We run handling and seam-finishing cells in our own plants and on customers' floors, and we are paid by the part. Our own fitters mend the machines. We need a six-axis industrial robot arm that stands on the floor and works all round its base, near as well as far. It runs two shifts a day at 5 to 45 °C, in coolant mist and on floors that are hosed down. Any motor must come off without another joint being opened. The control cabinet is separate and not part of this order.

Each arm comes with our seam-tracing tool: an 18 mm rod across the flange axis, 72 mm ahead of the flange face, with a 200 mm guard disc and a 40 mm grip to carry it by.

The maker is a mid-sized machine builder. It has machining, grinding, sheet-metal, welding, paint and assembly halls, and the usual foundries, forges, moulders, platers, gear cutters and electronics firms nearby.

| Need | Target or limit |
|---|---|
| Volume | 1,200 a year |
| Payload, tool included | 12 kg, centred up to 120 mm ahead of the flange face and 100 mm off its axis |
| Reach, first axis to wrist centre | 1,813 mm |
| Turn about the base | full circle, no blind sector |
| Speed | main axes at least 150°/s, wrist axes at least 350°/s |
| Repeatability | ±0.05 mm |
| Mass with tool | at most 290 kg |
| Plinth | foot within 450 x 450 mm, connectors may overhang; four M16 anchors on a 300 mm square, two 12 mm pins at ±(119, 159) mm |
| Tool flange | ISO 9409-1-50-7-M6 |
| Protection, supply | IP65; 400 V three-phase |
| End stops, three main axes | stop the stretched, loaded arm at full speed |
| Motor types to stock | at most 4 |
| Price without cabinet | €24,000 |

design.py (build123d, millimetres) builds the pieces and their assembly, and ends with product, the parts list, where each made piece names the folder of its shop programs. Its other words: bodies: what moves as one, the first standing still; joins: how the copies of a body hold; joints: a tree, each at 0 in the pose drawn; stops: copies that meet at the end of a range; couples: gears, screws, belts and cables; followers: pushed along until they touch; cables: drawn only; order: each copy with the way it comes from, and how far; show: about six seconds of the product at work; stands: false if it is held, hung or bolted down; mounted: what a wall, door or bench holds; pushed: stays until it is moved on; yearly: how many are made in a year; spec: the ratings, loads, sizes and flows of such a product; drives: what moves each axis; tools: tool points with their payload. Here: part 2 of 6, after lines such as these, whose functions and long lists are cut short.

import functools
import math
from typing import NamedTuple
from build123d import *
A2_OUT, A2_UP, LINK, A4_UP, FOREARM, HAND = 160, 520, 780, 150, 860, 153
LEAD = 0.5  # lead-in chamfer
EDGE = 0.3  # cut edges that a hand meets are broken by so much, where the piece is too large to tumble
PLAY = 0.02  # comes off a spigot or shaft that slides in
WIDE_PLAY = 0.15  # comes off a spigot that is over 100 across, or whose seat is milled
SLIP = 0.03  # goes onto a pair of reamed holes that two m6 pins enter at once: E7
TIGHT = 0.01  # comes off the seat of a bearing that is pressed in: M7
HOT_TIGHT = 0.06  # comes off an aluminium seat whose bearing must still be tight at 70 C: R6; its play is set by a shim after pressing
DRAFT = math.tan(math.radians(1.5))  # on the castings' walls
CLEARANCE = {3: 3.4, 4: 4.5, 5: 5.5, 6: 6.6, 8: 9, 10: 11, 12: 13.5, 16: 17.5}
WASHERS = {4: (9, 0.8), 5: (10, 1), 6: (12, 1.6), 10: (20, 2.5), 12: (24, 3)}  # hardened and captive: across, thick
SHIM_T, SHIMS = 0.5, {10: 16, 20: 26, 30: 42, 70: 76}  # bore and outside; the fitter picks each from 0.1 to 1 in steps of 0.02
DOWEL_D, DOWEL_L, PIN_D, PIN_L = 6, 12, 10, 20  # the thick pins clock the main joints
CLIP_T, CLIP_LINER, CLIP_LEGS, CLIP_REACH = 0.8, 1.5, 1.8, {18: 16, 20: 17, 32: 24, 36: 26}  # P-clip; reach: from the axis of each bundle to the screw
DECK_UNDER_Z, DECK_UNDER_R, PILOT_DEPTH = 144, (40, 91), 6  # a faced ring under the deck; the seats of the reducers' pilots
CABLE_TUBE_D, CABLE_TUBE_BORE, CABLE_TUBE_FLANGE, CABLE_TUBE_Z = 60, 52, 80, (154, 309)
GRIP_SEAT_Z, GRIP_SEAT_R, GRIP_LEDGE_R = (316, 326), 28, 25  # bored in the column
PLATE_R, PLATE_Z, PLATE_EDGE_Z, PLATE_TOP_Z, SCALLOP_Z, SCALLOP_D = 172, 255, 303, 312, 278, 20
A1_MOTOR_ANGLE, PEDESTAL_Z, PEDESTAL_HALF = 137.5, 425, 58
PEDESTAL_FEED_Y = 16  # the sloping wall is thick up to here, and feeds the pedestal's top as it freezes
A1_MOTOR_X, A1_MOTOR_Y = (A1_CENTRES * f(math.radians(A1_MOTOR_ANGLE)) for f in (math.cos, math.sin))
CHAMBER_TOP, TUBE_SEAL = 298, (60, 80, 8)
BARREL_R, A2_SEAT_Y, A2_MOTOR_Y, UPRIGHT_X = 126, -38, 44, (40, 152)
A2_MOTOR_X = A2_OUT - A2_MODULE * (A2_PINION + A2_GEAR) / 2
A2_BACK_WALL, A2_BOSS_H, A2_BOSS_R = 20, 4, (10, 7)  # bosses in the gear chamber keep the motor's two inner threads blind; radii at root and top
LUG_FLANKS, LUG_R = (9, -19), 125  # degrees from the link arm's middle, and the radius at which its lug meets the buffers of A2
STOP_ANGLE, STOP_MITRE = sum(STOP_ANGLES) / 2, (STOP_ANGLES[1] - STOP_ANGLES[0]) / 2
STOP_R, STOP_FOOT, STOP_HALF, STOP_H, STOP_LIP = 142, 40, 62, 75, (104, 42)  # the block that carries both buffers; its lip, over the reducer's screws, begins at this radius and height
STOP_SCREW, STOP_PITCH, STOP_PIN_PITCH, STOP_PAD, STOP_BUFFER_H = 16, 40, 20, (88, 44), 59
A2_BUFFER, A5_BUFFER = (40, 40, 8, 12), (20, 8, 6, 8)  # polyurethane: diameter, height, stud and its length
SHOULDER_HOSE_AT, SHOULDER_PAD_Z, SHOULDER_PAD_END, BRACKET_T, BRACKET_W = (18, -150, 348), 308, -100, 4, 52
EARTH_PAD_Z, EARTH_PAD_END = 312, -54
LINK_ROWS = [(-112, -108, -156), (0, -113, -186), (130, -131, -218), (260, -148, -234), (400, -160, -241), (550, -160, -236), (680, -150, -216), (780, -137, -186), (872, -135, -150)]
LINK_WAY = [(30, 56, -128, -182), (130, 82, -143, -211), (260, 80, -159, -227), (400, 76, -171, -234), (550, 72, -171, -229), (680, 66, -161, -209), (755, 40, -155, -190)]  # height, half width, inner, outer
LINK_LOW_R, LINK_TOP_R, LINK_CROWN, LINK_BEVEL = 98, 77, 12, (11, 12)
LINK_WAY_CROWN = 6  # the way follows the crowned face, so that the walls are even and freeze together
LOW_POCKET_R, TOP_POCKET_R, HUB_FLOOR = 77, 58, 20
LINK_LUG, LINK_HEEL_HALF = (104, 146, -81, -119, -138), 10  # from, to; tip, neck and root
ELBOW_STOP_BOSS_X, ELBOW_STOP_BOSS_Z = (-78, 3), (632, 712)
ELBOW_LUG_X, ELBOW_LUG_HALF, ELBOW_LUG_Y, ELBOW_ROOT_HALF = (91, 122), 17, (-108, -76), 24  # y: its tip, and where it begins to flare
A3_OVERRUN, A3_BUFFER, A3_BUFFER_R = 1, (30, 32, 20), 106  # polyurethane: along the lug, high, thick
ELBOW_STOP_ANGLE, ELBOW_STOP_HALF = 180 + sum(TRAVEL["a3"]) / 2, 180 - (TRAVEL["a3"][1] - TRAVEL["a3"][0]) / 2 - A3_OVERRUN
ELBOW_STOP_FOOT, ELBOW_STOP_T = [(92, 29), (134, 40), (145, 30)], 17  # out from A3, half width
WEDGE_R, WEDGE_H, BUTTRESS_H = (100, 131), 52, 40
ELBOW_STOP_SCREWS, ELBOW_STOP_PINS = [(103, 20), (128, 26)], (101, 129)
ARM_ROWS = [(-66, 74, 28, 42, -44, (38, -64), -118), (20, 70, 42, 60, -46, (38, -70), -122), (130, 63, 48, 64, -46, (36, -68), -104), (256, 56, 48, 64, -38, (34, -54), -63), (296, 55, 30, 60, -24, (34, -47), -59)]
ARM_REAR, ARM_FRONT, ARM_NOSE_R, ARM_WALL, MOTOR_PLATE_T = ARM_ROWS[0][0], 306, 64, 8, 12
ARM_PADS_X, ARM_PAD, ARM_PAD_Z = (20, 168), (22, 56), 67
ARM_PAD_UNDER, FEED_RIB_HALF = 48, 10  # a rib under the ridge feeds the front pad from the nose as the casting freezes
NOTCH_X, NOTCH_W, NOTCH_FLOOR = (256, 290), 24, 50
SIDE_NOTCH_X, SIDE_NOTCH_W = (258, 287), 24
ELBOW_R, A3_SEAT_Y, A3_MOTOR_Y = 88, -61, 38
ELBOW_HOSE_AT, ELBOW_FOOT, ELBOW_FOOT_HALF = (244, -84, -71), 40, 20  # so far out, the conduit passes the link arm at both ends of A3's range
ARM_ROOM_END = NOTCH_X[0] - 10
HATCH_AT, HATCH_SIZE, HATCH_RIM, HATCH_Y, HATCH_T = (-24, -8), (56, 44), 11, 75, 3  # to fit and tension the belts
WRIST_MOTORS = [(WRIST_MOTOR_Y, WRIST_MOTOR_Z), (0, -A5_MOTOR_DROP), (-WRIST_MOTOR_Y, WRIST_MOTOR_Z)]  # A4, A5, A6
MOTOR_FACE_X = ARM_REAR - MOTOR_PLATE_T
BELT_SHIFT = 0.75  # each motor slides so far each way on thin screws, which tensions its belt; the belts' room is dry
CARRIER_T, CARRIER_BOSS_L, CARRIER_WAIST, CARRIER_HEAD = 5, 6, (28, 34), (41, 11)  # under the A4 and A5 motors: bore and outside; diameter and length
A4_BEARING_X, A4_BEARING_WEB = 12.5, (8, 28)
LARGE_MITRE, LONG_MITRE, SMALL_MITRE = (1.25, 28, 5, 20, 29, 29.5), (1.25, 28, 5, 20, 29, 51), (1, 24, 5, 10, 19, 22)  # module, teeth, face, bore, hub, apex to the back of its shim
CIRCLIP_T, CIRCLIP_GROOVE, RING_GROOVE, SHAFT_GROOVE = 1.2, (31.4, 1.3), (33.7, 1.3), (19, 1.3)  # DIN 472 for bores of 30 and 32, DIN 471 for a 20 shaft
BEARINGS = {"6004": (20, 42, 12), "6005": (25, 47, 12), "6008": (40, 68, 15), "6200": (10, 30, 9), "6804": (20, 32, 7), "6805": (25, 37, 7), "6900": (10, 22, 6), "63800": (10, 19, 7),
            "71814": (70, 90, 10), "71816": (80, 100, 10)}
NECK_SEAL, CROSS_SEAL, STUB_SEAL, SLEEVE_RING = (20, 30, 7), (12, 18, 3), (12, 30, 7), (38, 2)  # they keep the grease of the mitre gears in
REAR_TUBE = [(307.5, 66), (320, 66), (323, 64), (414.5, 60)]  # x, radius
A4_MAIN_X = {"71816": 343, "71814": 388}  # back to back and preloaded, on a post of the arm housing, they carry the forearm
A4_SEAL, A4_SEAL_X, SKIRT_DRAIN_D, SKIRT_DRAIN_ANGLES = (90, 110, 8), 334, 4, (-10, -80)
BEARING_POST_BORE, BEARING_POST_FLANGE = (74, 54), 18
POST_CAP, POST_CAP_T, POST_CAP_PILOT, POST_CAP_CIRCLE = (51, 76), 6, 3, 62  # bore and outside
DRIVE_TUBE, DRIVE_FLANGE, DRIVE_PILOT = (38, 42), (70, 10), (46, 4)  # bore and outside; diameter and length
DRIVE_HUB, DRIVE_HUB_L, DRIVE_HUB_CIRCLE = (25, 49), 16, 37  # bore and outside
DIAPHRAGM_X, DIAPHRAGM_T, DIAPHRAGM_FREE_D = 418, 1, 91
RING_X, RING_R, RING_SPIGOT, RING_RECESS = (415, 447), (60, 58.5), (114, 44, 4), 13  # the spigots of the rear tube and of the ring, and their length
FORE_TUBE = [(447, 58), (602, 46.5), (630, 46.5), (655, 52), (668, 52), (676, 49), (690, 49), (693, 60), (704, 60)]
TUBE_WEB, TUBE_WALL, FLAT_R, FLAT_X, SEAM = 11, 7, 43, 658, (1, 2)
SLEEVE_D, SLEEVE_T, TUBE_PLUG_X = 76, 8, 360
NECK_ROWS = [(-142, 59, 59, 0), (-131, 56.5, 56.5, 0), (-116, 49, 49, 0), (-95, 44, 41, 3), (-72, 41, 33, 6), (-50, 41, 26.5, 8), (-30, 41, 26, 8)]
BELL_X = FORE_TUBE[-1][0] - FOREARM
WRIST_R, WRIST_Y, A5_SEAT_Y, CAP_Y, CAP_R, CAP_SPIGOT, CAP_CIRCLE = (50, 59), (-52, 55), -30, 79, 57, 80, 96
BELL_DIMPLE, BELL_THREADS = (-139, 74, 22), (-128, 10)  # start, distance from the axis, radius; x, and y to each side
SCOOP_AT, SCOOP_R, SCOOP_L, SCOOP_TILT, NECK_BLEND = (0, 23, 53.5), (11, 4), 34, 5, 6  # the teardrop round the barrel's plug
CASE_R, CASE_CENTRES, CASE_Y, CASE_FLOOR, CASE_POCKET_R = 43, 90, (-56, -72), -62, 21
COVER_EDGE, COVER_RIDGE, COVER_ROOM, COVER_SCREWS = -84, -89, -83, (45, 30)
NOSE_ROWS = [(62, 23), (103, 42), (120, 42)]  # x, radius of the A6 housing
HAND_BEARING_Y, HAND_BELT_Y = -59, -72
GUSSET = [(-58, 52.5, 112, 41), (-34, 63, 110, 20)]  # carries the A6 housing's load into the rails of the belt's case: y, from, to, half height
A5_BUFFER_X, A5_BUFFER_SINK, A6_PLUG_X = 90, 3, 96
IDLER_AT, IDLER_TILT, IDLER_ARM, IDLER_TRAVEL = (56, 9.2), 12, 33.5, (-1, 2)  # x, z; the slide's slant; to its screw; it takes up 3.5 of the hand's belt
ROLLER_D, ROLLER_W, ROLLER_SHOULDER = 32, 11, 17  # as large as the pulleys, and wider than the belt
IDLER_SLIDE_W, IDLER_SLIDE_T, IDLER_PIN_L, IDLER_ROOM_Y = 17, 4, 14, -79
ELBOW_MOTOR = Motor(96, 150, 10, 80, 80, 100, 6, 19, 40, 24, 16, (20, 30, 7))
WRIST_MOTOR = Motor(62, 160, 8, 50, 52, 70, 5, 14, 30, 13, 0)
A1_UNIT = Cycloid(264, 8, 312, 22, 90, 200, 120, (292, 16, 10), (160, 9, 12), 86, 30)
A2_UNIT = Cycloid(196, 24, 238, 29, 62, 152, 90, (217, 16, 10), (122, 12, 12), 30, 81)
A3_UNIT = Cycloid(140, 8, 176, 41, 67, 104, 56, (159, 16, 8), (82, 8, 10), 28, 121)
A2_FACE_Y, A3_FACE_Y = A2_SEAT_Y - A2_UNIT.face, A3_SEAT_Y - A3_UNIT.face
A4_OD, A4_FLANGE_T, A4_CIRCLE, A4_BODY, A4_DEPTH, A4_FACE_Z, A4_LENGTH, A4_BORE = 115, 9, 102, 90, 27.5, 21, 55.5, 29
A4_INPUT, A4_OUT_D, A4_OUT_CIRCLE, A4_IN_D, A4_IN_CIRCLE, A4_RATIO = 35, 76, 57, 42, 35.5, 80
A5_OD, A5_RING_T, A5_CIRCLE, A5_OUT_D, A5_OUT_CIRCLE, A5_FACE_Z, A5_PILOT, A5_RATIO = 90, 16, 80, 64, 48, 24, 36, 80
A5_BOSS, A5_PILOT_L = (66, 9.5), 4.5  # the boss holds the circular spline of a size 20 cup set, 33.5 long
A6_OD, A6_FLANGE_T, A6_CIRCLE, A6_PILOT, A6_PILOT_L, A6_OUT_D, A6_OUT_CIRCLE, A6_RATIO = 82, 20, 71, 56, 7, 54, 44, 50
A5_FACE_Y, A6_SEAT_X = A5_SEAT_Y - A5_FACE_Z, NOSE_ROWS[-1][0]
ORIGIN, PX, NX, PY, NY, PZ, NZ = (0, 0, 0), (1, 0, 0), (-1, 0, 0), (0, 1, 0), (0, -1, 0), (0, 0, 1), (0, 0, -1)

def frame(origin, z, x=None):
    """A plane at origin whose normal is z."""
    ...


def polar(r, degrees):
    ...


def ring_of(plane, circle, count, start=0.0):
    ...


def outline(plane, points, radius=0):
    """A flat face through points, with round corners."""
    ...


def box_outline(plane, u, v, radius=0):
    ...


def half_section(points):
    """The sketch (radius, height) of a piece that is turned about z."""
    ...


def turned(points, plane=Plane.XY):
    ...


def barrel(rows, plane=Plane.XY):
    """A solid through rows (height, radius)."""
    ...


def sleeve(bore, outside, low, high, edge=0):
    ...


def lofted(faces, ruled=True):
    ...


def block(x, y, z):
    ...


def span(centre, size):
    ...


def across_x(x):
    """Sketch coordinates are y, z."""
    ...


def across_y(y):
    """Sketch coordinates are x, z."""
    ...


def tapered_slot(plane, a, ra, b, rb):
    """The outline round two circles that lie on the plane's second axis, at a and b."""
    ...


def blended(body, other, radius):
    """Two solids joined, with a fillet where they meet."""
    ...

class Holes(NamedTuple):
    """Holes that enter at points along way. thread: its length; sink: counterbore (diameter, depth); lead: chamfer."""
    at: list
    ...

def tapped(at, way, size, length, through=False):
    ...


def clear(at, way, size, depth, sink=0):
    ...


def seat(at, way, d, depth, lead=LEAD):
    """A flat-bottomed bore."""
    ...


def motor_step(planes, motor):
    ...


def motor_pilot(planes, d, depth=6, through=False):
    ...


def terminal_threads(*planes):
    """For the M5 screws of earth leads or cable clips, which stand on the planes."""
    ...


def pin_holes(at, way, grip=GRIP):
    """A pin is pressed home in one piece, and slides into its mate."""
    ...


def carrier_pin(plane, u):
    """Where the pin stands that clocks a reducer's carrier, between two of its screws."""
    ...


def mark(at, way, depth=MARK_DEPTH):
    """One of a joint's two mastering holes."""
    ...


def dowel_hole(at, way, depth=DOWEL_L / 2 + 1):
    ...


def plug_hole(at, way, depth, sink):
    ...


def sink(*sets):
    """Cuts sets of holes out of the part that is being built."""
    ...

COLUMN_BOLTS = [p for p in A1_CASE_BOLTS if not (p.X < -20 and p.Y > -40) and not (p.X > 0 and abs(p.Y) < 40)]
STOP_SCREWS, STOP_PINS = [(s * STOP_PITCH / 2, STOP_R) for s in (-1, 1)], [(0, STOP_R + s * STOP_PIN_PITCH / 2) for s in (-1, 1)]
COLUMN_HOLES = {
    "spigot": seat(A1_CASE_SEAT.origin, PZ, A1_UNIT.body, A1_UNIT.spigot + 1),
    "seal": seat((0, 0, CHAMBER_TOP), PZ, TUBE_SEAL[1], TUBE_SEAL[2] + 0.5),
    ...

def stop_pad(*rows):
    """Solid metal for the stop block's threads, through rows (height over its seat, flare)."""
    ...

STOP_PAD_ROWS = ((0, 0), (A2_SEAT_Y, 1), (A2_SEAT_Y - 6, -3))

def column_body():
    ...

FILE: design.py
@functools.cache
def column_rooms():
    """The A1 gear chamber with the hollows of upright and pedestal, and the A2 gear chamber"""
    shoulder, spigot = frame((A2_OUT, 0, A2_UP), PY), A1_UNIT.body / 2 - 4
    chamber = barrel([(PLATE_Z - 5, spigot), (CHAMBER_TOP - 12, spigot), (CHAMBER_TOP - 3, spigot - 16), (CHAMBER_TOP - 3, 50), (CHAMBER_TOP - 3.5, 33), (CABLE_TUBE_Z[1] + 1, 33),
                      (CABLE_TUBE_Z[1] + 3, GRIP_LEDGE_R), (GRIP_SEAT_Z[1] - 4, GRIP_LEDGE_R), (GRIP_SEAT_Z[1], GRIP_SEAT_R + 1), (GRIP_SEAT_Z[1] + 5, GRIP_SEAT_R + 1)])
    upright = lofted([box_outline(across_y(y), (UPRIGHT_X[0] + 10, UPRIGHT_X[1] - 20), (278, 470), 8) for y in (A2_SEAT_Y + 13, A2_MOTOR_Y - 13)]).cut(barrel([(-60, BARREL_R - 2), (60, BARREL_R - 2)], shoulder), stop_pad(*STOP_PAD_ROWS))
    ledge, roof = COLUMN_HOLES["a1 bearing"].at[0].Z, PEDESTAL_Z - 24
    well = barrel([(266, 31), (ledge, 31), (ledge, 47), (PEDESTAL_Z - 30, 47), (PEDESTAL_Z - 20, 44), (PEDESTAL_Z + 8, 44)], frame((A1_MOTOR_X, A1_MOTOR_Y, 0), PZ))
    hollow = lofted([box_outline(across_y(y), (A1_MOTOR_X - 49, A1_MOTOR_X + 49), (ledge, top), 10) for y, top in ((6, ledge + 24), (PEDESTAL_FEED_Y, roof), (A1_MOTOR_Y + 49, roof))])
    bore = A2_UNIT.body / 2 - 3
    a2 = barrel([(A2_SEAT_Y - 5, bore), (A2_SEAT_Y + 27, bore), (A2_SEAT_Y + 37, BARREL_R - 12), (A2_MOTOR_Y - A2_BACK_WALL - 8, BARREL_R - 12), (A2_MOTOR_Y - A2_BACK_WALL, bore)], shoulder)
    bosses = [barrel([(A2_BACK_WALL, A2_BOSS_R[0]), (A2_BACK_WALL + A2_BOSS_H, A2_BOSS_R[1])], frame(p, NY)) for p in COLUMN_HOLES["a2 motor"].at if p.X > A2_MOTOR_X]
    return chamber.fuse(upright, well, hollow).clean(), a2.cut(*bosses).fuse(barrel([(-20, 44), (A2_MOTOR_Y + 8, 44)], frame((A2_MOTOR_X, 0, A2_UP), PY)).cut(barrel([(-30, 130), (0, 130)], shoulder))).clean()


def scallop(p):
    """The pocket of one case screw, open to the rim, where its edges are broken."""
    floor, half = frame(p, PZ, Vector(p.X, p.Y).normalized().cross(Vector(PZ))), SCALLOP_D / 2
    mouth = math.sqrt(PLATE_R ** 2 - half ** 2) - A1_UNIT.case_bolts[0] / 2 - EDGE
    flare = outline(floor, [(half, mouth), (half + 2, mouth + 2), (-half - 2, mouth + 2), (-half, mouth)])
    return Solid.extrude(tapered_slot(floor, 0, half, 40, half), (0, 0, 40)).fuse(Solid.extrude(flare, (0, 0, 40))).clean()


def make_column():
    with BuildPart() as column:
        add(column_body())
        add(list(column_rooms()), mode=Mode.SUBTRACT)
        add([scallop(p) for p in COLUMN_BOLTS], mode=Mode.SUBTRACT)
        add([block((-20, 60), (-140, end), (z, z + 12)) for end, z in ((SHOULDER_PAD_END, SHOULDER_PAD_Z), (EARTH_PAD_END, EARTH_PAD_Z))], mode=Mode.SUBTRACT)
        add(barrel([(CHAMBER_TOP - 5, 46), (CHAMBER_TOP, 46)]), mode=Mode.SUBTRACT)
        sink(*COLUMN_HOLES.values())
    return column.part


STOP_ENDS = [frame((*polar(LUG_R, 90 + s * STOP_MITRE), STOP_BUFFER_H), (*polar(1, 90 + s * (90 + STOP_MITRE)), 0)).offset(-A2_BUFFER[1]) for s in (1, -1)]
STOP_HOLES = {
    "screws": clear([Vector(*p, STOP_H) for p in STOP_SCREWS], NZ, STOP_SCREW, STOP_H, 25),
    "pins": pin_holes([Vector(p) for p in STOP_PINS], PZ, -SLIP),
    **{f"buffer {n}": tapped([end.origin], tuple(-end.z_dir), A2_BUFFER[2], A2_BUFFER[3] + 1) for n, end in enumerate(STOP_ENDS, 1)},
}


def stop_outline(z=0):
    end, slope, far = STOP_ENDS[1].origin, math.tan(math.radians(STOP_MITRE)), STOP_R + STOP_FOOT / 2
    side = [(end.X + slope * (STOP_LIP[0] - end.Y), STOP_LIP[0]), (STOP_HALF, end.Y + (STOP_HALF - end.X) / slope), (STOP_HALF, far)]
    return outline(Plane.XY.offset(z), [*side, *((-x, y) for x, y in side[::-1])])


def make_stop_block():
    """Each buffer gives 20 mm and takes the loaded arm's 440 J with about 60 kN, which two screws and two pins hold"""
    with BuildPart() as part:
        extrude(stop_outline(), STOP_H, dir=PZ)
        add(block((-STOP_HALF, STOP_HALF), (0, STOP_R - STOP_FOOT / 2), (0, STOP_LIP[1])), mode=Mode.SUBTRACT)
        sink(*STOP_HOLES.values())
    return part.part


# ---- Link arm

LOW_HUB, TOP_HUB = frame((0, A2_FACE_Y, 0), NY), frame((0, A3_FACE_Y, LINK), NY)
ELBOW_STOP_SEAT = frame(TOP_HUB.origin, PY, (math.cos(math.radians(ELBOW_STOP_ANGLE)), 0, -math.sin(math.radians(ELBOW_STOP_ANGLE))))  # its x points to the stop
ELBOW_STOP_HOLES = {
    "screws": clear([Vector(u, s * v, ELBOW_STOP_T) for u, v in ELBOW_STOP_SCREWS for s in (-1, 1)], NZ, 10, ELBOW_STOP_T, 10.5),
    "pins": pin_holes([Vector(u, 0, 0) for u in ELBOW_STOP_PINS], PZ, -SLIP),
}
UNDER_ELBOW_STOP = {name: [ELBOW_STOP_SEAT.from_local_coords((p.X, p.Y)) for p in holes.at] for name, holes in ELBOW_STOP_HOLES.items()}
LINK_EARTHS = [frame((s * 16, -146, 104), NY, PZ) for s in (-1, 1)]  # these and the clips are reached through the pockets
LINK_CLIPS = [frame((CLIP_REACH[36], y, z), NY) for y, z in ((-158, 84), (-165, 726))]


def spot_faces(hub, u):
    circle, count, size = u.carrier_bolts
    return Holes(ring_of(hub.offset(HUB_FLOOR + 4), circle, count), PY, WASHERS[size][0] + 1, 4, flat=True)


LINK_HOLES = {
    "a2 pilot": seat(LOW_HUB.origin, NY, A2_UNIT.pilot, PILOT_DEPTH),
    "a3 pilot": seat(TOP_HUB.origin, NY, A3_UNIT.pilot, PILOT_DEPTH),
    "a2": clear(ring_of(LOW_HUB, *A2_UNIT.carrier_bolts[:2]), NY, 12, HUB_FLOOR + 4),
    "a3": clear(ring_of(TOP_HUB, *A3_UNIT.carrier_bolts[:2]), NY, 10, HUB_FLOOR + 4),
    "a2 spots": spot_faces(LOW_HUB, A2_UNIT),
    "a3 spots": spot_faces(TOP_HUB, A3_UNIT),
    "pins": pin_holes(carrier_pin(LOW_HUB, A2_UNIT) + carrier_pin(TOP_HUB, A3_UNIT), NY),
    "stop pins": pin_holes(UNDER_ELBOW_STOP["pins"], NY),
    "stop": tapped(UNDER_ELBOW_STOP["screws"], NY, 10, 20),
    "a2 mark": mark((-LINK_LOW_R, -140, 0), PX),
    "a3 mark": mark((-LINK_TOP_R, -168, LINK), PX),
    "earth spots": Holes([p.offset(3).origin for p in LINK_EARTHS], PY, 20, 3, flat=True),
    "earth": terminal_threads(*LINK_EARTHS),
    "clips": terminal_threads(*LINK_CLIPS),
}


def link_lug():
    """Its flanks lie flat on the buffers of A2, and its root is flared. A run-in at full speed bends it with 70 MPa."""
    low, high, tip, neck, root = LINK_LUG
    front, rear = ([polar(r, 90 - a) for r in (low + abs(a) / 2.5, high - 1)] for a in LUG_FLANKS)
    section = lambda y, size: outline(across_y(y), [(size * x, LUG_R + size * (z - LUG_R)) for x, z in [(0, low), *front, (0, high), *rear[::-1]]])
    roof = outline(Plane.XY, [(-70, root - 1), (70, root - 1), (70, tip - 2), (0, tip), (-70, tip - 2)])
    return lofted([section(root, 1.4), section(neck, 1), section(tip + 1, 1)]) & Solid.extrude(roof, (0, 0, 2 * high))


def link_half(z):
    return LINK_LOW_R + (LINK_TOP_R - LINK_LOW_R) * z / LINK


def link_section(z, inner, outer):
    """Wider than the arm, whose flat edges cut it to size: a bevelled inner face and a crowned outer one."""
    w, (bx, by) = link_half(z), LINK_BEVEL
    side = [(w + bx, outer + 2, z), (w + bx, inner - 2 * by, z), (w - bx, inner, z)]
    path = [*side, (0, inner + 2.5, z), *((-x, y, z) for x, y, _ in side[::-1])]
    return Face(Wire([*(Edge.make_line(p, q) for p, q in zip(path, path[1:])), Edge.make_three_point_arc(path[-1], (0, outer - LINK_CROWN, z), path[0])]))


def elbow_stop_boss(stock=0):
    """Solid metal for the threads and pins of the elbow stop."""
    (rear, front), (low, high) = ELBOW_STOP_BOSS_X, ELBOW_STOP_BOSS_Z
    lean = lambda x: DRAFT * abs(x)
    return lofted([box_outline(across_x(x), (-166, A3_FACE_Y + max(stock - lean(x), 0)), (low + lean(x), high - lean(x))) for x in (rear, 0, front)])


@functools.cache
def link_body():
    bow = lofted([link_section(*row) for row in LINK_ROWS], ruled=False)
    arm = bow & Solid.extrude(tapered_slot(across_y(-90), 0, LINK_LOW_R, LINK, LINK_TOP_R), (0, -190, 0))
    hubs = [barrel([(0, LINK_LOW_R - 4), (40, LINK_LOW_R - 4)], LOW_HUB), barrel([(0, LINK_TOP_R - 4), (32, LINK_TOP_R - 4)], TOP_HUB)]
    heel = lofted([box_outline(across_x(x), (-138 + abs(x) / 20, -118 - abs(x) / 20), (-LINK_LOW_R - 12 + abs(x) / 20, -80), 4) for x in (-LINK_HEEL_HALF, 0, LINK_HEEL_HALF)])
    return arm.fuse(*hubs, link_lug(), heel, elbow_stop_boss()).clean()


def link_way_section(z, half, inner, outer):
    path = [(half, outer, z), (half, inner, z), (-half, inner, z), (-half, outer, z)]
    face = Face(Wire([*(Edge.make_line(p, q) for p, q in zip(path, path[1:])), Edge.make_three_point_arc(path[-1], (0, outer - LINK_WAY_CROWN, z), path[0])]))
    return face.fillet_2d(14, face.vertices())


@functools.cache
def link_room():
    """The cable way through the arm, open at both hubs."""
    way = lofted([link_way_section(*row) for row in LINK_WAY], ruled=False)
    pockets = []
    for hub, r, pilot, reach, start in ((LOW_HUB, LOW_POCKET_R, A2_UNIT.pilot, 85, 60), (TOP_HUB, TOP_POCKET_R, A3_UNIT.pilot, -50, 48)):
        out = hub.origin.Y + 250
        pockets.append(barrel([(-30, pilot / 2 - 3), (HUB_FLOOR + 2, pilot / 2 - 3), (HUB_FLOOR + 2, r - 3), (HUB_FLOOR + 5, r), (out, r)], hub))
        pockets.append(Solid.extrude(tapered_slot(hub.offset(start), 0, r - 2, reach, 0.55 * r), (0, start - out, 0)))
    bosses = [*(barrel([(-12, 9), (2.5, 8)], p) for p in LINK_EARTHS), *(barrel([(-26, 8), (0, 6.5)], p) for p in LINK_CLIPS)]
    return way.fuse(*pockets).cut(*bosses).clean()


def make_link_arm():
    with BuildPart() as link:
        add(link_body())
        add(link_room(), mode=Mode.SUBTRACT)
        sink(*LINK_HOLES.values())
    return link.part


WEDGE_APEX = (ELBOW_LUG_HALF + A3_BUFFER[2]) / math.sin(math.radians(ELBOW_STOP_HALF))
WEDGE_FLANKS = [Rot(0, 0, s * ELBOW_STOP_HALF) * frame((A3_BUFFER_R, -s * (ELBOW_LUG_HALF + A3_BUFFER[2]), WEDGE_H - A3_BUFFER[1] / 2), (0, s, 0), PX).location for s in (-1, 1)]


def elbow_stop_foot(z=0):
    return outline(Plane.XY.offset(z), [*((u, -v) for u, v in ELBOW_STOP_FOOT), *ELBOW_STOP_FOOT[::-1]])


def wedge_outline(end, z=0):
    side = [(u, (u - WEDGE_APEX) * math.tan(math.radians(ELBOW_STOP_HALF))) for u in (WEDGE_R[0], end)]
    return outline(Plane.XY.offset(z), [*((u, -v) for u, v in side), *side[::-1]])


def make_elbow_stop():
    """Ends both ways of A3. Two pins take the blow; it prises two screws with 14 kN each, a third of what their threads bear"""
    with BuildPart() as part:
        extrude(elbow_stop_foot(), ELBOW_STOP_T, dir=PZ)
        extrude(wedge_outline(ELBOW_STOP_FOOT[-1][0]), BUTTRESS_H, dir=PZ)
        extrude(wedge_outline(WEDGE_R[1]), WEDGE_H, dir=PZ)
        sink(*ELBOW_STOP_HOLES.values())
    return part.part


# ---- Arm housing and its motor plate

A3_SEAT, A3_MOTOR_SEAT = frame((0, A3_SEAT_Y, -A4_UP), NY), frame((0, A3_MOTOR_Y, -A4_UP), NY)
A4_SEAT = frame((ARM_FRONT, 0, 0), PX)
PLATE_SCREWS = [(38, 26), (-38, 26), (50, -48), (-50, -48), (0, -109)]
PLATE_DOWELS = [(20, 29), (-20, 29)]
PLATE_RELIEF = (39, -123)  # the elbow barrel is milled away behind the plate: half width, lower edge
HATCH = frame((HATCH_AT[0], HATCH_Y, HATCH_AT[1]), PY)
HATCH_SCREWS = [(u * (HATCH_SIZE[0] / 2 + 3), v * (HATCH_SIZE[1] / 2 + 3)) for u in (-1, 1) for v in (-1, 1)]
ARM_EARTH = frame((0, A3_MOTOR_Y, -A4_UP - 58), PY)
ARM_HOLES = {
    "a3 spigot": seat(A3_SEAT.origin, PY, A3_UNIT.body, A3_UNIT.spigot + 2),
    "a3 case": tapped(ring_of(A3_SEAT, *A3_UNIT.case_bolts[:2]), PY, 8, 15),
    "a3 step": motor_step([A3_MOTOR_SEAT], ELBOW_MOTOR),
    "a3 pilot": motor_pilot([A3_MOTOR_SEAT], ELBOW_MOTOR.pilot),
    "earth": terminal_threads(ARM_EARTH),
    "a3 motor": tapped(ring_of(A3_MOTOR_SEAT, ELBOW_MOTOR.circle, 4, 45), NY, 6, 12),
    "hatch": tapped([HATCH.from_local_coords(p) for p in HATCH_SCREWS], NY, 4, 7.5),
    "a3 plugs": plug_hole([Vector(x, A3_MOTOR_Y, -A4_UP) for x in (58, -58)], NY, 23, 1),
    "a4 bore": seat(A4_SEAT.origin, NX, A4_BODY, A4_DEPTH + 1.5),
    "a4 case": tapped(ring_of(A4_SEAT, A4_CIRCLE, 12, 15), NX, 4, 13),
    "bearing": Holes([Vector(A4_BEARING_WEB[0], 0, 0)], PX, BEARINGS["6005"][1], A4_BEARING_WEB[1] - A4_BEARING_WEB[0], through=True, flat=True),
    "plate": tapped([Vector(ARM_REAR, *p) for p in PLATE_SCREWS], PX, 5, 10),
    "dowels": dowel_hole(ORIGIN, PX, DOWEL_L / 2)._replace(at=[Vector(ARM_REAR, *p) for p in PLATE_DOWELS]),
    "pads": tapped([Vector(x, y, ARM_PAD_Z) for x in ARM_PADS_X for y in (-16, 16)], NZ, 6, 10),
    "bracket": tapped([Vector(ELBOW_LUG_X[1], ELBOW_HOSE_AT[1] + ELBOW_FOOT - 12, z - A4_UP) for z in (-11, 11)], NX, 6, 12),
    "a3 mark": mark((-ELBOW_R - 1, -25, -A4_UP), PX),
    "a4 mark": mark((ARM_FRONT - 6, ARM_NOSE_R, 0), NY),
}


def arm_points(row, inset=0):
    _, half, edge, ridge, corner, (waist_y, waist_z), keel = row
    side = [(waist_y - 4 - inset, keel + 2 + inset), (waist_y - inset, waist_z + inset * 0.6), (half - inset, corner + inset * 0.6), (half - inset, edge - inset * 0.8)]
    return [(0, keel + inset), *side, (0, ridge - inset), *((-y, z) for y, z in side[::-1])]


def hatch_outline(plane, margin=0):
    return box_outline(plane, *span((0, 0), [size + 2 * margin for size in HATCH_SIZE]), 9)


def notch_outline(z):
    return box_outline(Plane.XY.offset(z), NOTCH_X, (-NOTCH_W / 2, NOTCH_W / 2), 9)


@functools.cache
def arm_body():
    body = lofted([outline(across_x(row[0]), arm_points(row), 7) for row in ARM_ROWS])
    nose = barrel([(ARM_FRONT - 16, ARM_NOSE_R - 4), (ARM_FRONT - 12, ARM_NOSE_R), (ARM_FRONT, ARM_NOSE_R)], across_x(0))
    elbow = barrel([(A3_SEAT_Y, ELBOW_R), (0, ELBOW_R + 1.5), (A3_MOTOR_Y, 68)], frame((0, 0, -A4_UP), PY))
    (near, far), (tip, neck), root = ELBOW_LUG_X, ELBOW_LUG_Y, A3_SEAT_Y + 1
    rows = ((tip, near, ELBOW_LUG_HALF - DRAFT * (neck - tip)), (neck, near - 0.7, ELBOW_LUG_HALF), (root, near - 1, ELBOW_ROOT_HALF))
    lug = lofted([box_outline(across_y(y), (x, far), (-A4_UP - w, -A4_UP + w)) for y, x, w in rows])
    root = lofted([box_outline(across_y(y), (70, x), (-A4_UP - w, -A4_UP + w)) for y, x, w in (
        (root, far, ELBOW_ROOT_HALF), (ELBOW_HOSE_AT[1] + ELBOW_FOOT, far, ELBOW_ROOT_HALF + 0.5), (0, far + 2, ELBOW_ROOT_HALF + 2), (14, 76, ELBOW_ROOT_HALF - 3))])
    pads = [lofted([Face(Wire.make_ellipse(ARM_PAD[1] / 2 + flare, ARM_PAD[0] / 2 + flare, frame((x, 0, ARM_PAD_Z - drop), PZ, PY))) for drop, flare in ((0, 0), (22, 6))]) for x in ARM_PADS_X]
    rib = lofted([outline(across_x(x), [(-7, ridge - 6), (7, ridge - 6), (0, ridge + 2)]) for x, _, _, ridge, *_ in ARM_ROWS[:-1]])
    hatch = lofted([hatch_outline(HATCH.offset(-12), HATCH_RIM + 0.5), hatch_outline(HATCH, HATCH_RIM)])
    notch = lambda y, flare: box_outline(across_y(y), (SIDE_NOTCH_X[0] - flare, SIDE_NOTCH_X[1] + flare), (-SIDE_NOTCH_W / 2 - flare, SIDE_NOTCH_W / 2 + flare), 5 + flare)
    return body.fuse(nose, elbow, lug, root, *pads, rib, hatch).cut(*(lofted([notch(s * NOTCH_FLOOR, 0), notch(s * (NOTCH_FLOOR + 10), 2)]) for s in (-1, 1))).clean()


@functools.cache
def arm_rooms():
    """The chamber of the wrist's belts and shafts, and that of the A3 pinion"""
    elbow = frame((0, 0, -A4_UP), PY)
    rows = [(ARM_REAR + 17, *ARM_ROWS[0][1:]), *ARM_ROWS[1:-2], (ARM_ROOM_END, *ARM_ROWS[-2][1:])]
    room = lofted([outline(across_x(row[0]), arm_points(row, ARM_WALL + (k == 0)), 5) for k, row in enumerate(rows)])
    room = room.cut(barrel([(-80, 59), (80, 59)], elbow), block(A4_BEARING_WEB, (-90, 90), (-150, 90)), *[block((x - 15, x + 15), (-32, 32), (ARM_PAD_UNDER, 90)) for x in ARM_PADS_X],
                    block((ARM_PADS_X[1], ARM_ROOM_END + 1), (-FEED_RIB_HALF, FEED_RIB_HALF), (ARM_PAD_UNDER, 90)))
    lead_in = [(A4_BEARING_WEB[1] - 6, 21), (A4_BEARING_WEB[1] + 1, 27)]
    line = barrel([(ARM_REAR - 8, 25), (ARM_REAR + 30, 25), (ARM_REAR + 34, 21), *lead_in, (240, 27), (240, 36), (ARM_FRONT - 32, 42), (ARM_FRONT + 8, 42)], across_x(0))
    mouths = [Solid.extrude(tapered_slot(frame((ARM_REAR - 8, 0, 0), PX, Vector(0, z, -y)), 0, 22, math.hypot(y, z), 24), (28, 0, 0)) for y, z in WRIST_MOTORS]
    bore = A3_UNIT.body / 2 - 3
    a3 = barrel([(A3_SEAT_Y - 5, bore), (A3_SEAT_Y + 10, bore), (A3_SEAT_Y + 20, 51), (A3_MOTOR_Y - 26, 51), (A3_MOTOR_Y - 18, 37), (A3_MOTOR_Y + 8, 37)], elbow)
    sump = barrel([(A3_SEAT_Y + 8, 65), (A3_SEAT_Y + 22, 66), (A3_SEAT_Y + 30, ELBOW_R - 10), (0, ELBOW_R - 10), (A3_MOTOR_Y - 20, 64)], elbow) & block((-90, 90), (-90, 90), (-260, 18 - A4_UP))
    return room.fuse(line, *mouths).clean(), a3.fuse(sump).clean()


def make_arm_housing():
    with BuildPart() as arm:
        add(arm_body())
        add(list(arm_rooms()), mode=Mode.SUBTRACT)
        extrude(box_outline(across_x(ARM_REAR), (-PLATE_RELIEF[0], PLATE_RELIEF[0]), (PLATE_RELIEF[1], -60), 8), 30, dir=NX, mode=Mode.SUBTRACT)
        extrude(notch_outline(NOTCH_FLOOR), ARM_PAD_Z - NOTCH_FLOOR, dir=PZ, mode=Mode.SUBTRACT)
        extrude(hatch_outline(HATCH), 16, dir=NY, mode=Mode.SUBTRACT)
        sink(*ARM_HOLES.values())
    return arm.part


def hatch_face():
    return Face(hatch_outline(Plane.XY, HATCH_RIM - 1).outer_wire(), [Wire.make_circle(CLEARANCE[4] / 2, Plane((*p, 0))) for p in HATCH_SCREWS])


def make_belt_hatch():
    with BuildPart() as hatch:
        extrude(hatch_face(), HATCH_T, dir=PZ)
    return hatch.part


WRIST_MOTOR_SEATS = [frame((MOTOR_FACE_X, y, z), PX, NZ) for y, z in WRIST_MOTORS]
WRIST_MOTOR_X = {"a4": MOTOR_FACE_X - CARRIER_T, "a5": MOTOR_FACE_X - CARRIER_T, "a6": MOTOR_FACE_X}  # two of them stand on pulley carriers
PLATE_CORNER, PLATE_WAIST = (Vector(ARM_REAR - MOTOR_PLATE_T / 2, *p) for p in ((ARM_ROWS[0][1], ARM_ROWS[0][4]), ARM_ROWS[0][5]))
PLATE_EDGE = (PLATE_CORNER - PLATE_WAIST).normalized()
ARM_CLIP = Plane(PLATE_CORNER - PLATE_EDGE * 12, x_dir=PLATE_EDGE, z_dir=PLATE_EDGE.cross(Vector(PX)))
MOTOR_PLATE_HOLES = {
    "steps": motor_step(WRIST_MOTOR_SEATS, WRIST_MOTOR),
    "pilots": motor_pilot(WRIST_MOTOR_SEATS, WRIST_MOTOR.pilot + 2 * BELT_SHIFT, MOTOR_PLATE_T, True),
    "motors": tapped([q for p in WRIST_MOTOR_SEATS for q in ring_of(p, WRIST_MOTOR.circle, 4, 45)], PX, 4, 7.8),
    "dowels": Holes([Vector(MOTOR_FACE_X, *p) for p in PLATE_DOWELS], PX, DOWEL_D + SLIP, MOTOR_PLATE_T, through=True, lead=0.3, flat=True),
    "clip": terminal_threads(ARM_CLIP),
    "screws": clear([Vector(MOTOR_FACE_X, *p) for p in PLATE_SCREWS], PX, 5, MOTOR_PLATE_T, 5.5),
}


def make_motor_plate():
    with BuildPart() as plate:
        extrude(outline(across_x(MOTOR_FACE_X), arm_points(ARM_ROWS[0]), 7), MOTOR_PLATE_T, dir=PX)
        sink(*MOTOR_PLATE_HOLES.values())
    return plate.part


# ---- Forearm tubes

A4_OUTPUT_X = ARM_FRONT + A4_FACE_Z
RING_REAR, RING_FRONT, TUBE_END = (frame((x, 0, 0), PX) for x in (*RING_X, FORE_TUBE[-1][0]))
RING_CIRCLE, TUBE_CIRCLE, BELL_CIRCLE, TUBE_DOWEL_R = 102, 62, 110, 51
BELL_BOLTS = [TUBE_END.from_local_coords(polar(BELL_CIRCLE / 2, 45 + 90 * k + s * 17)) for k in range(4) for s in (-1, 1)]
RING_BEARING_Z = RING_X[1] - RING_X[0] - BEARINGS["6804"][2]
REAR_TUBE_HOLES = {
    "mark": mark((REAR_TUBE[0][0] + 5.5, REAR_TUBE[0][1], 0), NY, 8),
    "ring": tapped(ring_of(frame((DIAPHRAGM_X, 0, 0), PX), RING_CIRCLE, 6, 30), NX, 6, 16),
    "dowel": dowel_hole((DIAPHRAGM_X, 0, TUBE_DOWEL_R), NX),
    "plug": plug_hole([Vector(TUBE_PLUG_X, 0, 66)], NZ, 21, 6),
    **{f"drain {n}": Holes([Vector(A4_SEAL_X - 2.5, *polar(66, a))], (0, *polar(-1, a)), SKIRT_DRAIN_D, 8, through=True) for n, a in enumerate(SKIRT_DRAIN_ANGLES, 1)},
}
RING_HOLES = {
    "rear": clear(ring_of(Plane.XY.offset(RING_X[1] - RING_X[0]), RING_CIRCLE, 6, 30), NZ, 6, RING_X[1] - RING_X[0], 14),
    "front": tapped(ring_of(Plane.XY.offset(RING_X[1] - RING_X[0]), TUBE_CIRCLE, 8, 22.5), NZ, 6, 13),
    "circlip": seat((0, 0, RING_X[1] - RING_X[0]), PZ, *RING_GROOVE, 0),
    "rear dowel": dowel_hole((TUBE_DOWEL_R, 0, RING_SPIGOT[2]), PZ, DOWEL_L / 2),
    "front dowel": dowel_hole((TUBE_DOWEL_R, 0, RING_X[1] - RING_X[0]), NZ, DOWEL_L / 2),
}
FORE_TUBE_HOLES = {
    "spigot": seat(RING_FRONT.origin, PX, RING_SPIGOT[1], TUBE_WEB + 4),
    "web": seat((RING_X[1] + TUBE_WEB, 0, 0), PX, 74, 4, 0),
    "ring": clear(ring_of(RING_FRONT, TUBE_CIRCLE, 8, 22.5), PX, 6, TUBE_WEB + 3),
    "rear dowel": dowel_hole((RING_X[1], 0, TUBE_DOWEL_R), PX),
    "sleeve": seat(TUBE_END.origin, NX, SLEEVE_D, SLEEVE_T / 2),
    "bell": clear(BELL_BOLTS, NX, 5, 16),
    "front dowel": dowel_hole((FORE_TUBE[-1][0], 0, TUBE_DOWEL_R), NX),
}


def seams(rows):
    """The parting ribs along the top and the bottom of a tube."""
    high, half = SEAM
    return [lofted([outline(across_x(x), [(-2 * half, s * (r - high)), (2 * half, s * (r - high)), (0, s * (r + high))]) for x, r in rows]) for s in (1, -1)]

@functools.cache
def rear_tube_body():
    spigot = (RING_SPIGOT[0] - WIDE_PLAY) / 2
    return barrel([*REAR_TUBE, (REAR_TUBE[-1][0], spigot), (DIAPHRAGM_X - LEAD, spigot), (DIAPHRAGM_X, spigot - LEAD)], across_x(0)).fuse(*seams(REAR_TUBE[2:])).clean()


(A4_REAR_X, A4_FRONT_X), (A4_REAR_END, A4_FRONT_END) = A4_MAIN_X.values(), (x + BEARINGS[size][2] for size, x in A4_MAIN_X.items())


@functools.cache
def rear_tube_room():
    """Between its bearings it holds their grease."""
    return barrel([(REAR_TUBE[0][0] - 4, 56), (A4_SEAL_X - 9, 56), (A4_SEAL_X - 3, 52), (A4_REAR_X - 9, 51), (A4_REAR_X - 3, 46.5), (A4_REAR_END + 4, 46.5), (A4_REAR_END + 12, 52), (A4_FRONT_X - 18, 52),
                   (A4_FRONT_X - 5, 41.5), (DIAPHRAGM_X + 4, 41.5)], across_x(0))


def rear_tube_bore():
    """The skirt, the seats of the seal and of both bearings, and the room behind the diaphragm, as (radius, x[, chamfer])."""
    (large, small), skirt, seal, free, core = ((BEARINGS[size][1] - HOT_TIGHT) / 2 for size in A4_MAIN_X), A4_OD / 2 + 1.5, A4_SEAL[1] / 2, DIAPHRAGM_FREE_D / 2, 40
    return [(skirt, REAR_TUBE[0][0], LEAD), (skirt, A4_SEAL_X), (seal, A4_SEAL_X, LEAD), (seal, A4_REAR_X - LEAD), (large, A4_REAR_X - LEAD, LEAD), (large, A4_REAR_END), (core, A4_REAR_END),
            (core, A4_FRONT_X), (small, A4_FRONT_X), (small, A4_FRONT_END), (free, A4_FRONT_END + 2), (free, DIAPHRAGM_X, LEAD)]


def make_rear_tube():
    with BuildPart() as tube:
        add(rear_tube_body())
        add(rear_tube_room(), mode=Mode.SUBTRACT)
        (skirt, start, _), *steps, (free, end, _) = rear_tube_bore()
        add(turned([(0, start), (skirt + LEAD, start), (skirt, start + LEAD), *steps, (free, end - LEAD), (free + LEAD, end), (0, end)], across_x(0)), mode=Mode.SUBTRACT)
        sink(*REAR_TUBE_HOLES.values())
    return tube.part


BEARING_POST_X = (ARM_FRONT + A4_FLANGE_T, A4_FRONT_END - 0.5)
BEARING_POST_HOLES = {
    "case": clear(ring_of(Plane.XY.offset(BEARING_POST_X[0] + BEARING_POST_FLANGE), A4_CIRCLE, 12, 15), NZ, 4, BEARING_POST_FLANGE, 4.5),
    "cap": tapped(ring_of(Plane.XY.offset(BEARING_POST_X[1]), POST_CAP_CIRCLE, 6), NZ, 4, 11),
}
BEARING_POST_JOURNALS = [  # of the seal and of both bearings: diameter, from, to
    (A4_SEAL[0], BEARING_POST_X[0] + BEARING_POST_FLANGE, A4_REAR_X - 2), (BEARINGS["71816"][0] + TIGHT, A4_REAR_X, A4_REAR_END + 1), (BEARINGS["71814"][0] + TIGHT, A4_FRONT_X - SHIM_T, BEARING_POST_X[1])]


def bearing_post_profile():
    (start, end), ((track, flange, lead), (large, shoulder, step), (small, shim, _)), spigot = BEARING_POST_X, BEARING_POST_JOURNALS, (A4_BODY + PLAY) / 2
    (wide, narrow), waist = (size / 2 for size in BEARING_POST_BORE), SHIMS[70] / 2
    return [(spigot, start, LEAD), (A4_OD / 2, start, LEAD), (A4_OD / 2, flange, LEAD), (track / 2, flange), (track / 2, lead), (track / 2 - 0.7, shoulder - 0.5), (track / 2 - 2, shoulder), (large / 2, shoulder),
            (large / 2, step, LEAD), (waist, step), (waist, shim), (small / 2, shim), (small / 2, end, LEAD), (narrow, end, LEAD), (narrow, A4_REAR_END), (wide, A4_REAR_X), (wide, A4_OUTPUT_X + 0.5), (spigot, A4_OUTPUT_X + 0.5)]


def make_bearing_post():
    """Centred on the A4 reducer and screwed down with it. The load lines of its bearings stand 117 apart: at A3's peak each sees 4.5 kN"""
    with BuildPart() as post:
        revolve(half_section(bearing_post_profile()), Axis.Z)
        sink(*BEARING_POST_HOLES.values())
    return post.part


POST_CAP_HOLES = clear(ring_of(Plane.XY.offset(POST_CAP_T), POST_CAP_CIRCLE, 6), NZ, 4, POST_CAP_T)


def post_cap_profile():
    (bore, rim), pilot = (size / 2 for size in POST_CAP), (BEARING_POST_BORE[1] - PLAY) / 2
    return [(bore, -POST_CAP_PILOT), (pilot, -POST_CAP_PILOT, LEAD), (pilot, 0), (rim, 0, 0.3), (rim, POST_CAP_T, LEAD), (bore, POST_CAP_T, LEAD)]


def make_post_cap():
    """Clamps the front bearing's inner ring on a shim, which is picked to preload the pair with 1.5 kN"""
    with BuildPart() as cap:
        revolve(half_section(post_cap_profile()), Axis.Z)
        sink(POST_CAP_HOLES)
    return cap.part


DRIVE_WAIST = (A4_OUTPUT_X + DRIVE_FLANGE[1], DIAPHRAGM_X - DRIVE_HUB_L - 3)
DRIVE_HOLES = {
    "rear": clear(ring_of(Plane.XY.offset(A4_OUTPUT_X), A4_OUT_CIRCLE, 12), PZ, 4, DRIVE_FLANGE[1]),
    "front": tapped(ring_of(Plane.XY.offset(DIAPHRAGM_X), DRIVE_HUB_CIRCLE, 8), NZ, 6, 10.5),
}


def drive_tube_profile():
    bore, flange, pilot, length, (way, hub) = DRIVE_TUBE[0] / 2, DRIVE_FLANGE[0] / 2, (DRIVE_PILOT[0] - PLAY) / 2, DRIVE_PILOT[1], (size / 2 for size in DRIVE_HUB)
    rear, front = A4_OUTPUT_X, DIAPHRAGM_X
    return [(bore, rear - length), (pilot, rear - length, LEAD), (pilot, rear), (flange, rear, LEAD), (flange, DRIVE_WAIST[0], LEAD), (hub, DRIVE_WAIST[0]), (hub, front, LEAD), (way, front),
            (way, front - DRIVE_HUB_L), (bore, front - DRIVE_HUB_L)]


def make_drive_tube():
    """Takes the torque of A4 through the post to the diaphragm"""
    with BuildPart() as tube:
        revolve(half_section(drive_tube_profile()), Axis.Z)
        revolve(half_section(sleeve(DRIVE_TUBE[1], DRIVE_HUB[1] + 1, *DRIVE_WAIST)), Axis.Z, mode=Mode.SUBTRACT)
        sink(*DRIVE_HOLES.values())
    return tube.part


def diaphragm_face():
    holes = [*((p, CLEARANCE[6]) for p in DRIVE_HOLES["front"].at + RING_HOLES["rear"].at), (Vector(TUBE_DOWEL_R, 0), DOWEL_D + 0.3), (Vector(ORIGIN), DRIVE_HUB[0])]
    return Face(Wire.make_circle(RING_SPIGOT[0] / 2 - 0.3), [Wire.make_circle(size / 2, Plane((p.X, p.Y, 0))) for p, size in holes])


def make_diaphragm():
    """Stiff in torsion and soft in tilt and thrust, it leaves the forearm's weight and moment to the bearings"""
    with BuildPart() as disc:
        extrude(diaphragm_face(), DIAPHRAGM_T, dir=PZ)
    return disc.part


def ring_profile():
    (rear, front, length), high, bearing, free = RING_SPIGOT, RING_X[1] - RING_X[0], (BEARINGS["6804"][1] - TIGHT) / 2, DIAPHRAGM_FREE_D / 2
    return [(rear / 2, 0, LEAD), (RING_R[0], 0, LEAD), (RING_R[1], high, LEAD), ((front - PLAY) / 2, high), ((front - PLAY) / 2, high + length, LEAD), (bearing, high + length, LEAD),
            (bearing, RING_BEARING_Z), (14, RING_BEARING_Z), (14, RING_RECESS), (free, RING_RECESS), (free, length, LEAD), (rear / 2, length)]


def make_bearing_ring():
    """Joins the two tubes, clamps the diaphragm's rim, and steadies the long shafts at mid span in a bearing between a shoulder and a circlip."""
    with BuildPart() as ring:
        revolve(half_section(ring_profile()), Axis.Z)
        sink(*RING_HOLES.values())
    return ring.part


@functools.cache
def fore_tube_body():
    return barrel(FORE_TUBE, across_x(0)).fuse(*seams(FORE_TUBE[:4])).clean()


@functools.cache
def fore_tube_room():
    start, web, end = RING_X[1], RING_X[1] + TUBE_WEB + 2.5, FORE_TUBE[-1][0]
    return barrel([(start - 4, 19.5), (web, 19.5), (web, 44), (web + 6, 57 - TUBE_WALL), (602, 46.5 - TUBE_WALL), (630, 46.5 - TUBE_WALL), (FLAT_X, 36.5), (end + 4, 36.5)], across_x(0))


def make_forearm_tube():
    with BuildPart() as tube:
        add(fore_tube_body())
        add(fore_tube_room(), mode=Mode.SUBTRACT)
        flat = block((FLAT_X, FORE_TUBE[-1][0] - TUBE_WEB), (-45, 45), (FLAT_R, 70))
        add([flat.rotate(Axis.X, 45 + 90 * k) for k in range(4)], mode=Mode.SUBTRACT)
        sink(*FORE_TUBE_HOLES.values())
    return tube.part


# ---- Wrist housing

A5_SEAT, CAP_SEAT = frame((0, A5_SEAT_Y, 0), NY), frame((0, WRIST_Y[1], 0), PY)
NECK_SHOULDER_X = -LONG_MITRE[5] - CIRCLIP_T
NECK_BEARING_X = NECK_SHOULDER_X - BEARINGS["6004"][2]
WRIST_HOLES = {
    "sleeve": seat((BELL_X, 0, 0), PX, SLEEVE_D, SLEEVE_T / 2 + 0.5),  # clear of the sleeve, so that the bell's faces close
    "bell": tapped([p - Vector(FOREARM, 0, 0) for p in BELL_BOLTS], PX, 5, 10),
    "dowel": dowel_hole((BELL_X, 0, TUBE_DOWEL_R), PX, DOWEL_L / 2),
    "bearing": seat((NECK_BEARING_X - 18, 0, 0), PX, BEARINGS["6004"][1], BEARINGS["6004"][2] + 18, 0),  # the core leaves a cone that leads in
    "throat": seat((NECK_SHOULDER_X, 0, 0), PX, 38, 24, 0),
    "unit": seat((0, WRIST_Y[0], 0), PY, A5_OD, A5_SEAT_Y - WRIST_Y[0]),
    "case": tapped(ring_of(A5_SEAT, A5_CIRCLE, 12, 15), PY, 4, 10),
    "cap": seat(CAP_SEAT.origin, NY, CAP_SPIGOT, 10),
    "cap screws": tapped(ring_of(CAP_SEAT, CAP_CIRCLE, 6), NY, 4, 9),
    "plug": plug_hole([Vector(0, SCOOP_AT[1], WRIST_R[1] + 2)], NZ, 18, 9.5),
    "clip": Holes([Vector(BELL_THREADS[0], s * BELL_THREADS[1], 58) for s in (-1, 1)], NZ, 4, 15.5, 13, sink=(8, 6)),  # for the clip of a tool's cable
    "mark": mark((0, -23, -WRIST_R[0]), PZ),
}


@functools.cache
def wrist_body():
    neck = lofted([Face(Wire.make_ellipse(w, h - 0.01, frame((x, y, 0), PX, PY))) for x, w, h, y in NECK_ROWS], ruled=False)
    bell = barrel([(BELL_X, 61), (NECK_ROWS[0][0] + 1, 61), (NECK_ROWS[0][0] + 2, 60)], across_x(0))
    start, out, r = BELL_DIMPLE
    dimples = [barrel([(start, r), (start + 30, r)], frame((0, *polar(out, 45 + 90 * k)), PX)) for k in range(4)]
    drum = barrel([(WRIST_Y[0], WRIST_R[0]), (A5_SEAT_Y + 14, WRIST_R[0]), (20, WRIST_R[1]), (WRIST_Y[1], WRIST_R[1])], frame((0, 0, 0), PY))
    floor = frame(SCOOP_AT, Vector(PZ).rotate(Axis.X, SCOOP_TILT))
    scoop = lofted([tapered_slot(floor.offset(z), 0, SCOOP_R[0] + z / 5, -SCOOP_L, SCOOP_R[1] + z / 5) for z in (0, 10)])
    return blended(drum, neck, NECK_BLEND).fuse(bell).cut(*dimples, scoop).clean()


@functools.cache
def wrist_room():
    gears = barrel([(WRIST_Y[0] - 4, A5_OD / 2 - 3), (A5_SEAT_Y - 2.5, A5_OD / 2 - 3), (A5_SEAT_Y - 2.5, 34.5), (A5_SEAT_Y + 14, 34.5), (-7, 45), (18, 51), (WRIST_Y[1] - 22, 51), (WRIST_Y[1] - 13, CAP_SPIGOT / 2 - 2.5), (WRIST_Y[1] + 4, CAP_SPIGOT / 2 - 2.5)], frame((0, 0, 0), PY))
    boss = barrel([(-70, 26), (NECK_SHOULDER_X + 6, 26)], across_x(0))
    bore = barrel([(BELL_X - 4, 35.5), (BELL_X + 16, 35.5), (BELL_X + 24, 42), (-100, 32), (NECK_BEARING_X - 20, 24), (NECK_BEARING_X - 8, 17), (-20, 17)], across_x(0))
    rib = block((-SCOOP_R[0] - 3, SCOOP_R[0] + 3), (SCOOP_AT[1] - SCOOP_L, SCOOP_AT[1] + 16), (44, WRIST_R[1]))
    return gears.cut(boss, rib).fuse(bore).clean()


def make_wrist_housing():
    with BuildPart() as wrist:
        add(wrist_body())
        add(wrist_room(), mode=Mode.SUBTRACT)
        sink(*WRIST_HOLES.values())
    return wrist.part


# ---- Swivel housing and belt cover

A5_FACE, A6_SEAT = frame((0, A5_FACE_Y, 0), NY), frame((A6_SEAT_X, 0, 0), PX)
CASE_BOLTS, SCREW_ROOM_R = frame((0, CASE_FLOOR, 0), NY), A5_OUT_CIRCLE / 2 + 7
FLANK = Vector(NOSE_ROWS[1][0] - NOSE_ROWS[0][0], 0, NOSE_ROWS[1][1] - NOSE_ROWS[0][1])
FLANK_OUT = Vector(-FLANK.Z, 0, FLANK.X).normalized()
FLANK_SEAT = Vector(NOSE_ROWS[0][0], 0, NOSE_ROWS[0][1]) + FLANK * ((A5_BUFFER_X - NOSE_ROWS[0][0]) / FLANK.X) - FLANK_OUT * A5_BUFFER_SINK
A5_BUFFER_SEATS = [frame((FLANK_SEAT.X, 0, s * FLANK_SEAT.Z), (FLANK_OUT.X, 0, s * FLANK_OUT.Z), PY) for s in (1, -1)]  # the buffers meet the wrist's neck
A6_MARK_ANGLE = 157.5
IDLER_ON = Pos(*IDLER_AT) * Rot(0, 0, IDLER_TILT)  # on a sketch of the hand's x and z; the slide runs along its y
IDLER_SEAT = Plane(across_y(CASE_FLOOR).location * IDLER_ON)
SWIVEL_HOLES = {
    "output": clear(ring_of(CASE_BOLTS, A5_OUT_CIRCLE, 8, 22.5), PY, 5, A5_FACE_Y - CASE_FLOOR),
    "bearing": seat((0, CASE_FLOOR, 0), PY, BEARINGS["6900"][1] - TIGHT, HAND_BEARING_Y + BEARINGS["6900"][2] - CASE_FLOOR),
    "shaft": Holes([Vector(0, CASE_FLOOR, 0)], PY, CROSS_SEAL[1], 14, through=True, flat=True),
    "stub": seat((CASE_CENTRES, CASE_FLOOR, 0), PY, BEARINGS["6200"][1], -SMALL_MITRE[5] - CASE_FLOOR),
    "throat": seat((CASE_CENTRES, -SMALL_MITRE[5], 0), PY, 27, 14, 0),
    "circlip": seat((CASE_CENTRES, HAND_BEARING_Y, 0), NY, *CIRCLIP_GROOVE, 0),
    "cover": tapped([Vector(COVER_SCREWS[0], CASE_Y[1], s * COVER_SCREWS[1]) for s in (1, -1)], PY, 4, 8),
    "idler": tapped([IDLER_SEAT.from_local_coords((0, -IDLER_ARM))], PY, 4, 8),
    "plug": plug_hole([Vector(A6_PLUG_X, NOSE_ROWS[-1][1], 0)], NY, 26, 8),
    **{f"buffer {n}": tapped([p.origin], tuple(-p.z_dir), A5_BUFFER[2], A5_BUFFER[3] + 0.5) for n, p in enumerate(A5_BUFFER_SEATS, 1)},
    "a5 mark": mark((0, -64, -CASE_R), PZ),
    "a6 mark": mark(A6_SEAT.from_local_coords((*polar(NOSE_ROWS[-1][1], A6_MARK_ANGLE), -4.5)), A6_SEAT.from_local_coords(polar(-1, A6_MARK_ANGLE)) - A6_SEAT.origin),
    "pilot": seat(A6_SEAT.origin, NX, A6_PILOT, A6_PILOT_L + 1),
    "case": tapped(ring_of(A6_SEAT, A6_CIRCLE, 6), NX, 4, 9),
}


def case_outline(y, rear, front):
    return tapered_slot(frame((0, y, 0), NY, NZ), 0, rear, CASE_CENTRES, front)


def idler_outlines(plane):
    """The room of the idler's roller, and the channel of its slide."""
    on, roller, slide = Plane(plane.location * IDLER_ON), ROLLER_D / 2 + 1, IDLER_SLIDE_W / 2 + 0.5
    return [tapered_slot(on, IDLER_TRAVEL[0], roller, IDLER_TRAVEL[1], roller), tapered_slot(on, -IDLER_ARM, slide, 0, slide)]


def belt_room(y, depth):
    """The room round both pulleys and the idler, and over the screws of the A5 output."""
    first, *others = (Solid.extrude(face, (0, depth, 0)) for face in (case_outline(y, CASE_POCKET_R, CASE_POCKET_R), Face(Wire.make_circle(SCREW_ROOM_R, across_y(y))), *idler_outlines(across_y(y))))
    return first.fuse(*others).clean()


@functools.cache
def swivel_body():
    roof = Solid.extrude(outline(across_x(-60), [(CASE_Y[1] - 5, -60), (CASE_Y[0] - 60 * DRAFT, -60), (CASE_Y[0], 0), (CASE_Y[0] - 60 * DRAFT, 60), (CASE_Y[1] - 5, 60)]), (220, 0, 0))
    case = Solid.extrude(case_outline(CASE_Y[1], CASE_R, CASE_R), (0, 20, 0)) & roof
    boss = barrel([(-A5_PILOT_L, (A5_PILOT - PLAY) / 2 - LEAD), (LEAD - A5_PILOT_L, (A5_PILOT - PLAY) / 2), (0, (A5_PILOT - PLAY) / 2), (0, A5_OUT_D / 2 - 1), (6, A5_OUT_D / 2 - 1)], A5_FACE)
    (rear, rear_r), (knee, knee_r), (front, _) = NOSE_ROWS
    nose = barrel([(rear - 0.6, 1), *NOSE_ROWS], across_x(0))
    web = lofted([outline(across_y(y), [(rear - 0.3, 0), (rear + 0.5, 3 - rear_r), (knee - 6, 8 - knee_r), (front - 5, 12 - knee_r), (front - 4, 0), (front - 5, knee_r - 12), (knee - 6, knee_r - 8), (rear + 0.5, rear_r - 3)]) for y in (0, CASE_Y[0] - 4)])
    gusset = lofted([outline(across_y(y), [(start - 1, 0), (start, -half), (end - 14, -half), (end, 9 - half), (end + 1, 0), (end, half - 9), (end - 14, half), (start, half)]) for y, start, end, half in GUSSET])
    return case.fuse(boss, nose, web, gusset).cut(*(barrel([(0, A5_BUFFER[0] / 2 + 1), (6, A5_BUFFER[0] / 2 + 7)], p) for p in A5_BUFFER_SEATS)).clean()


@functools.cache
def swivel_room():
    gears = barrel([(CASE_CENTRES - 17, 10), (CASE_CENTRES - 12, 16), (A6_SEAT_X - 18, 19), (A6_SEAT_X - 12, 25), (A6_SEAT_X + 4, 25)], across_x(0))
    return gears.fuse(barrel([(0, 11), (-CASE_Y[1] + 4, 11)], frame((CASE_CENTRES, 0, 0), NY))).clean()


def make_swivel_housing():
    with BuildPart() as swivel:
        add(swivel_body())
        add(swivel_room(), mode=Mode.SUBTRACT)
        add(belt_room(CASE_Y[1], CASE_FLOOR - CASE_Y[1]), mode=Mode.SUBTRACT)
        sink(*SWIVEL_HOLES.values())
    return swivel.part


COVER_HOLES = clear([Vector(COVER_SCREWS[0], COVER_RIDGE, s * COVER_SCREWS[1]) for s in (1, -1)], PY, 4, CASE_Y[1] - COVER_RIDGE, 8)
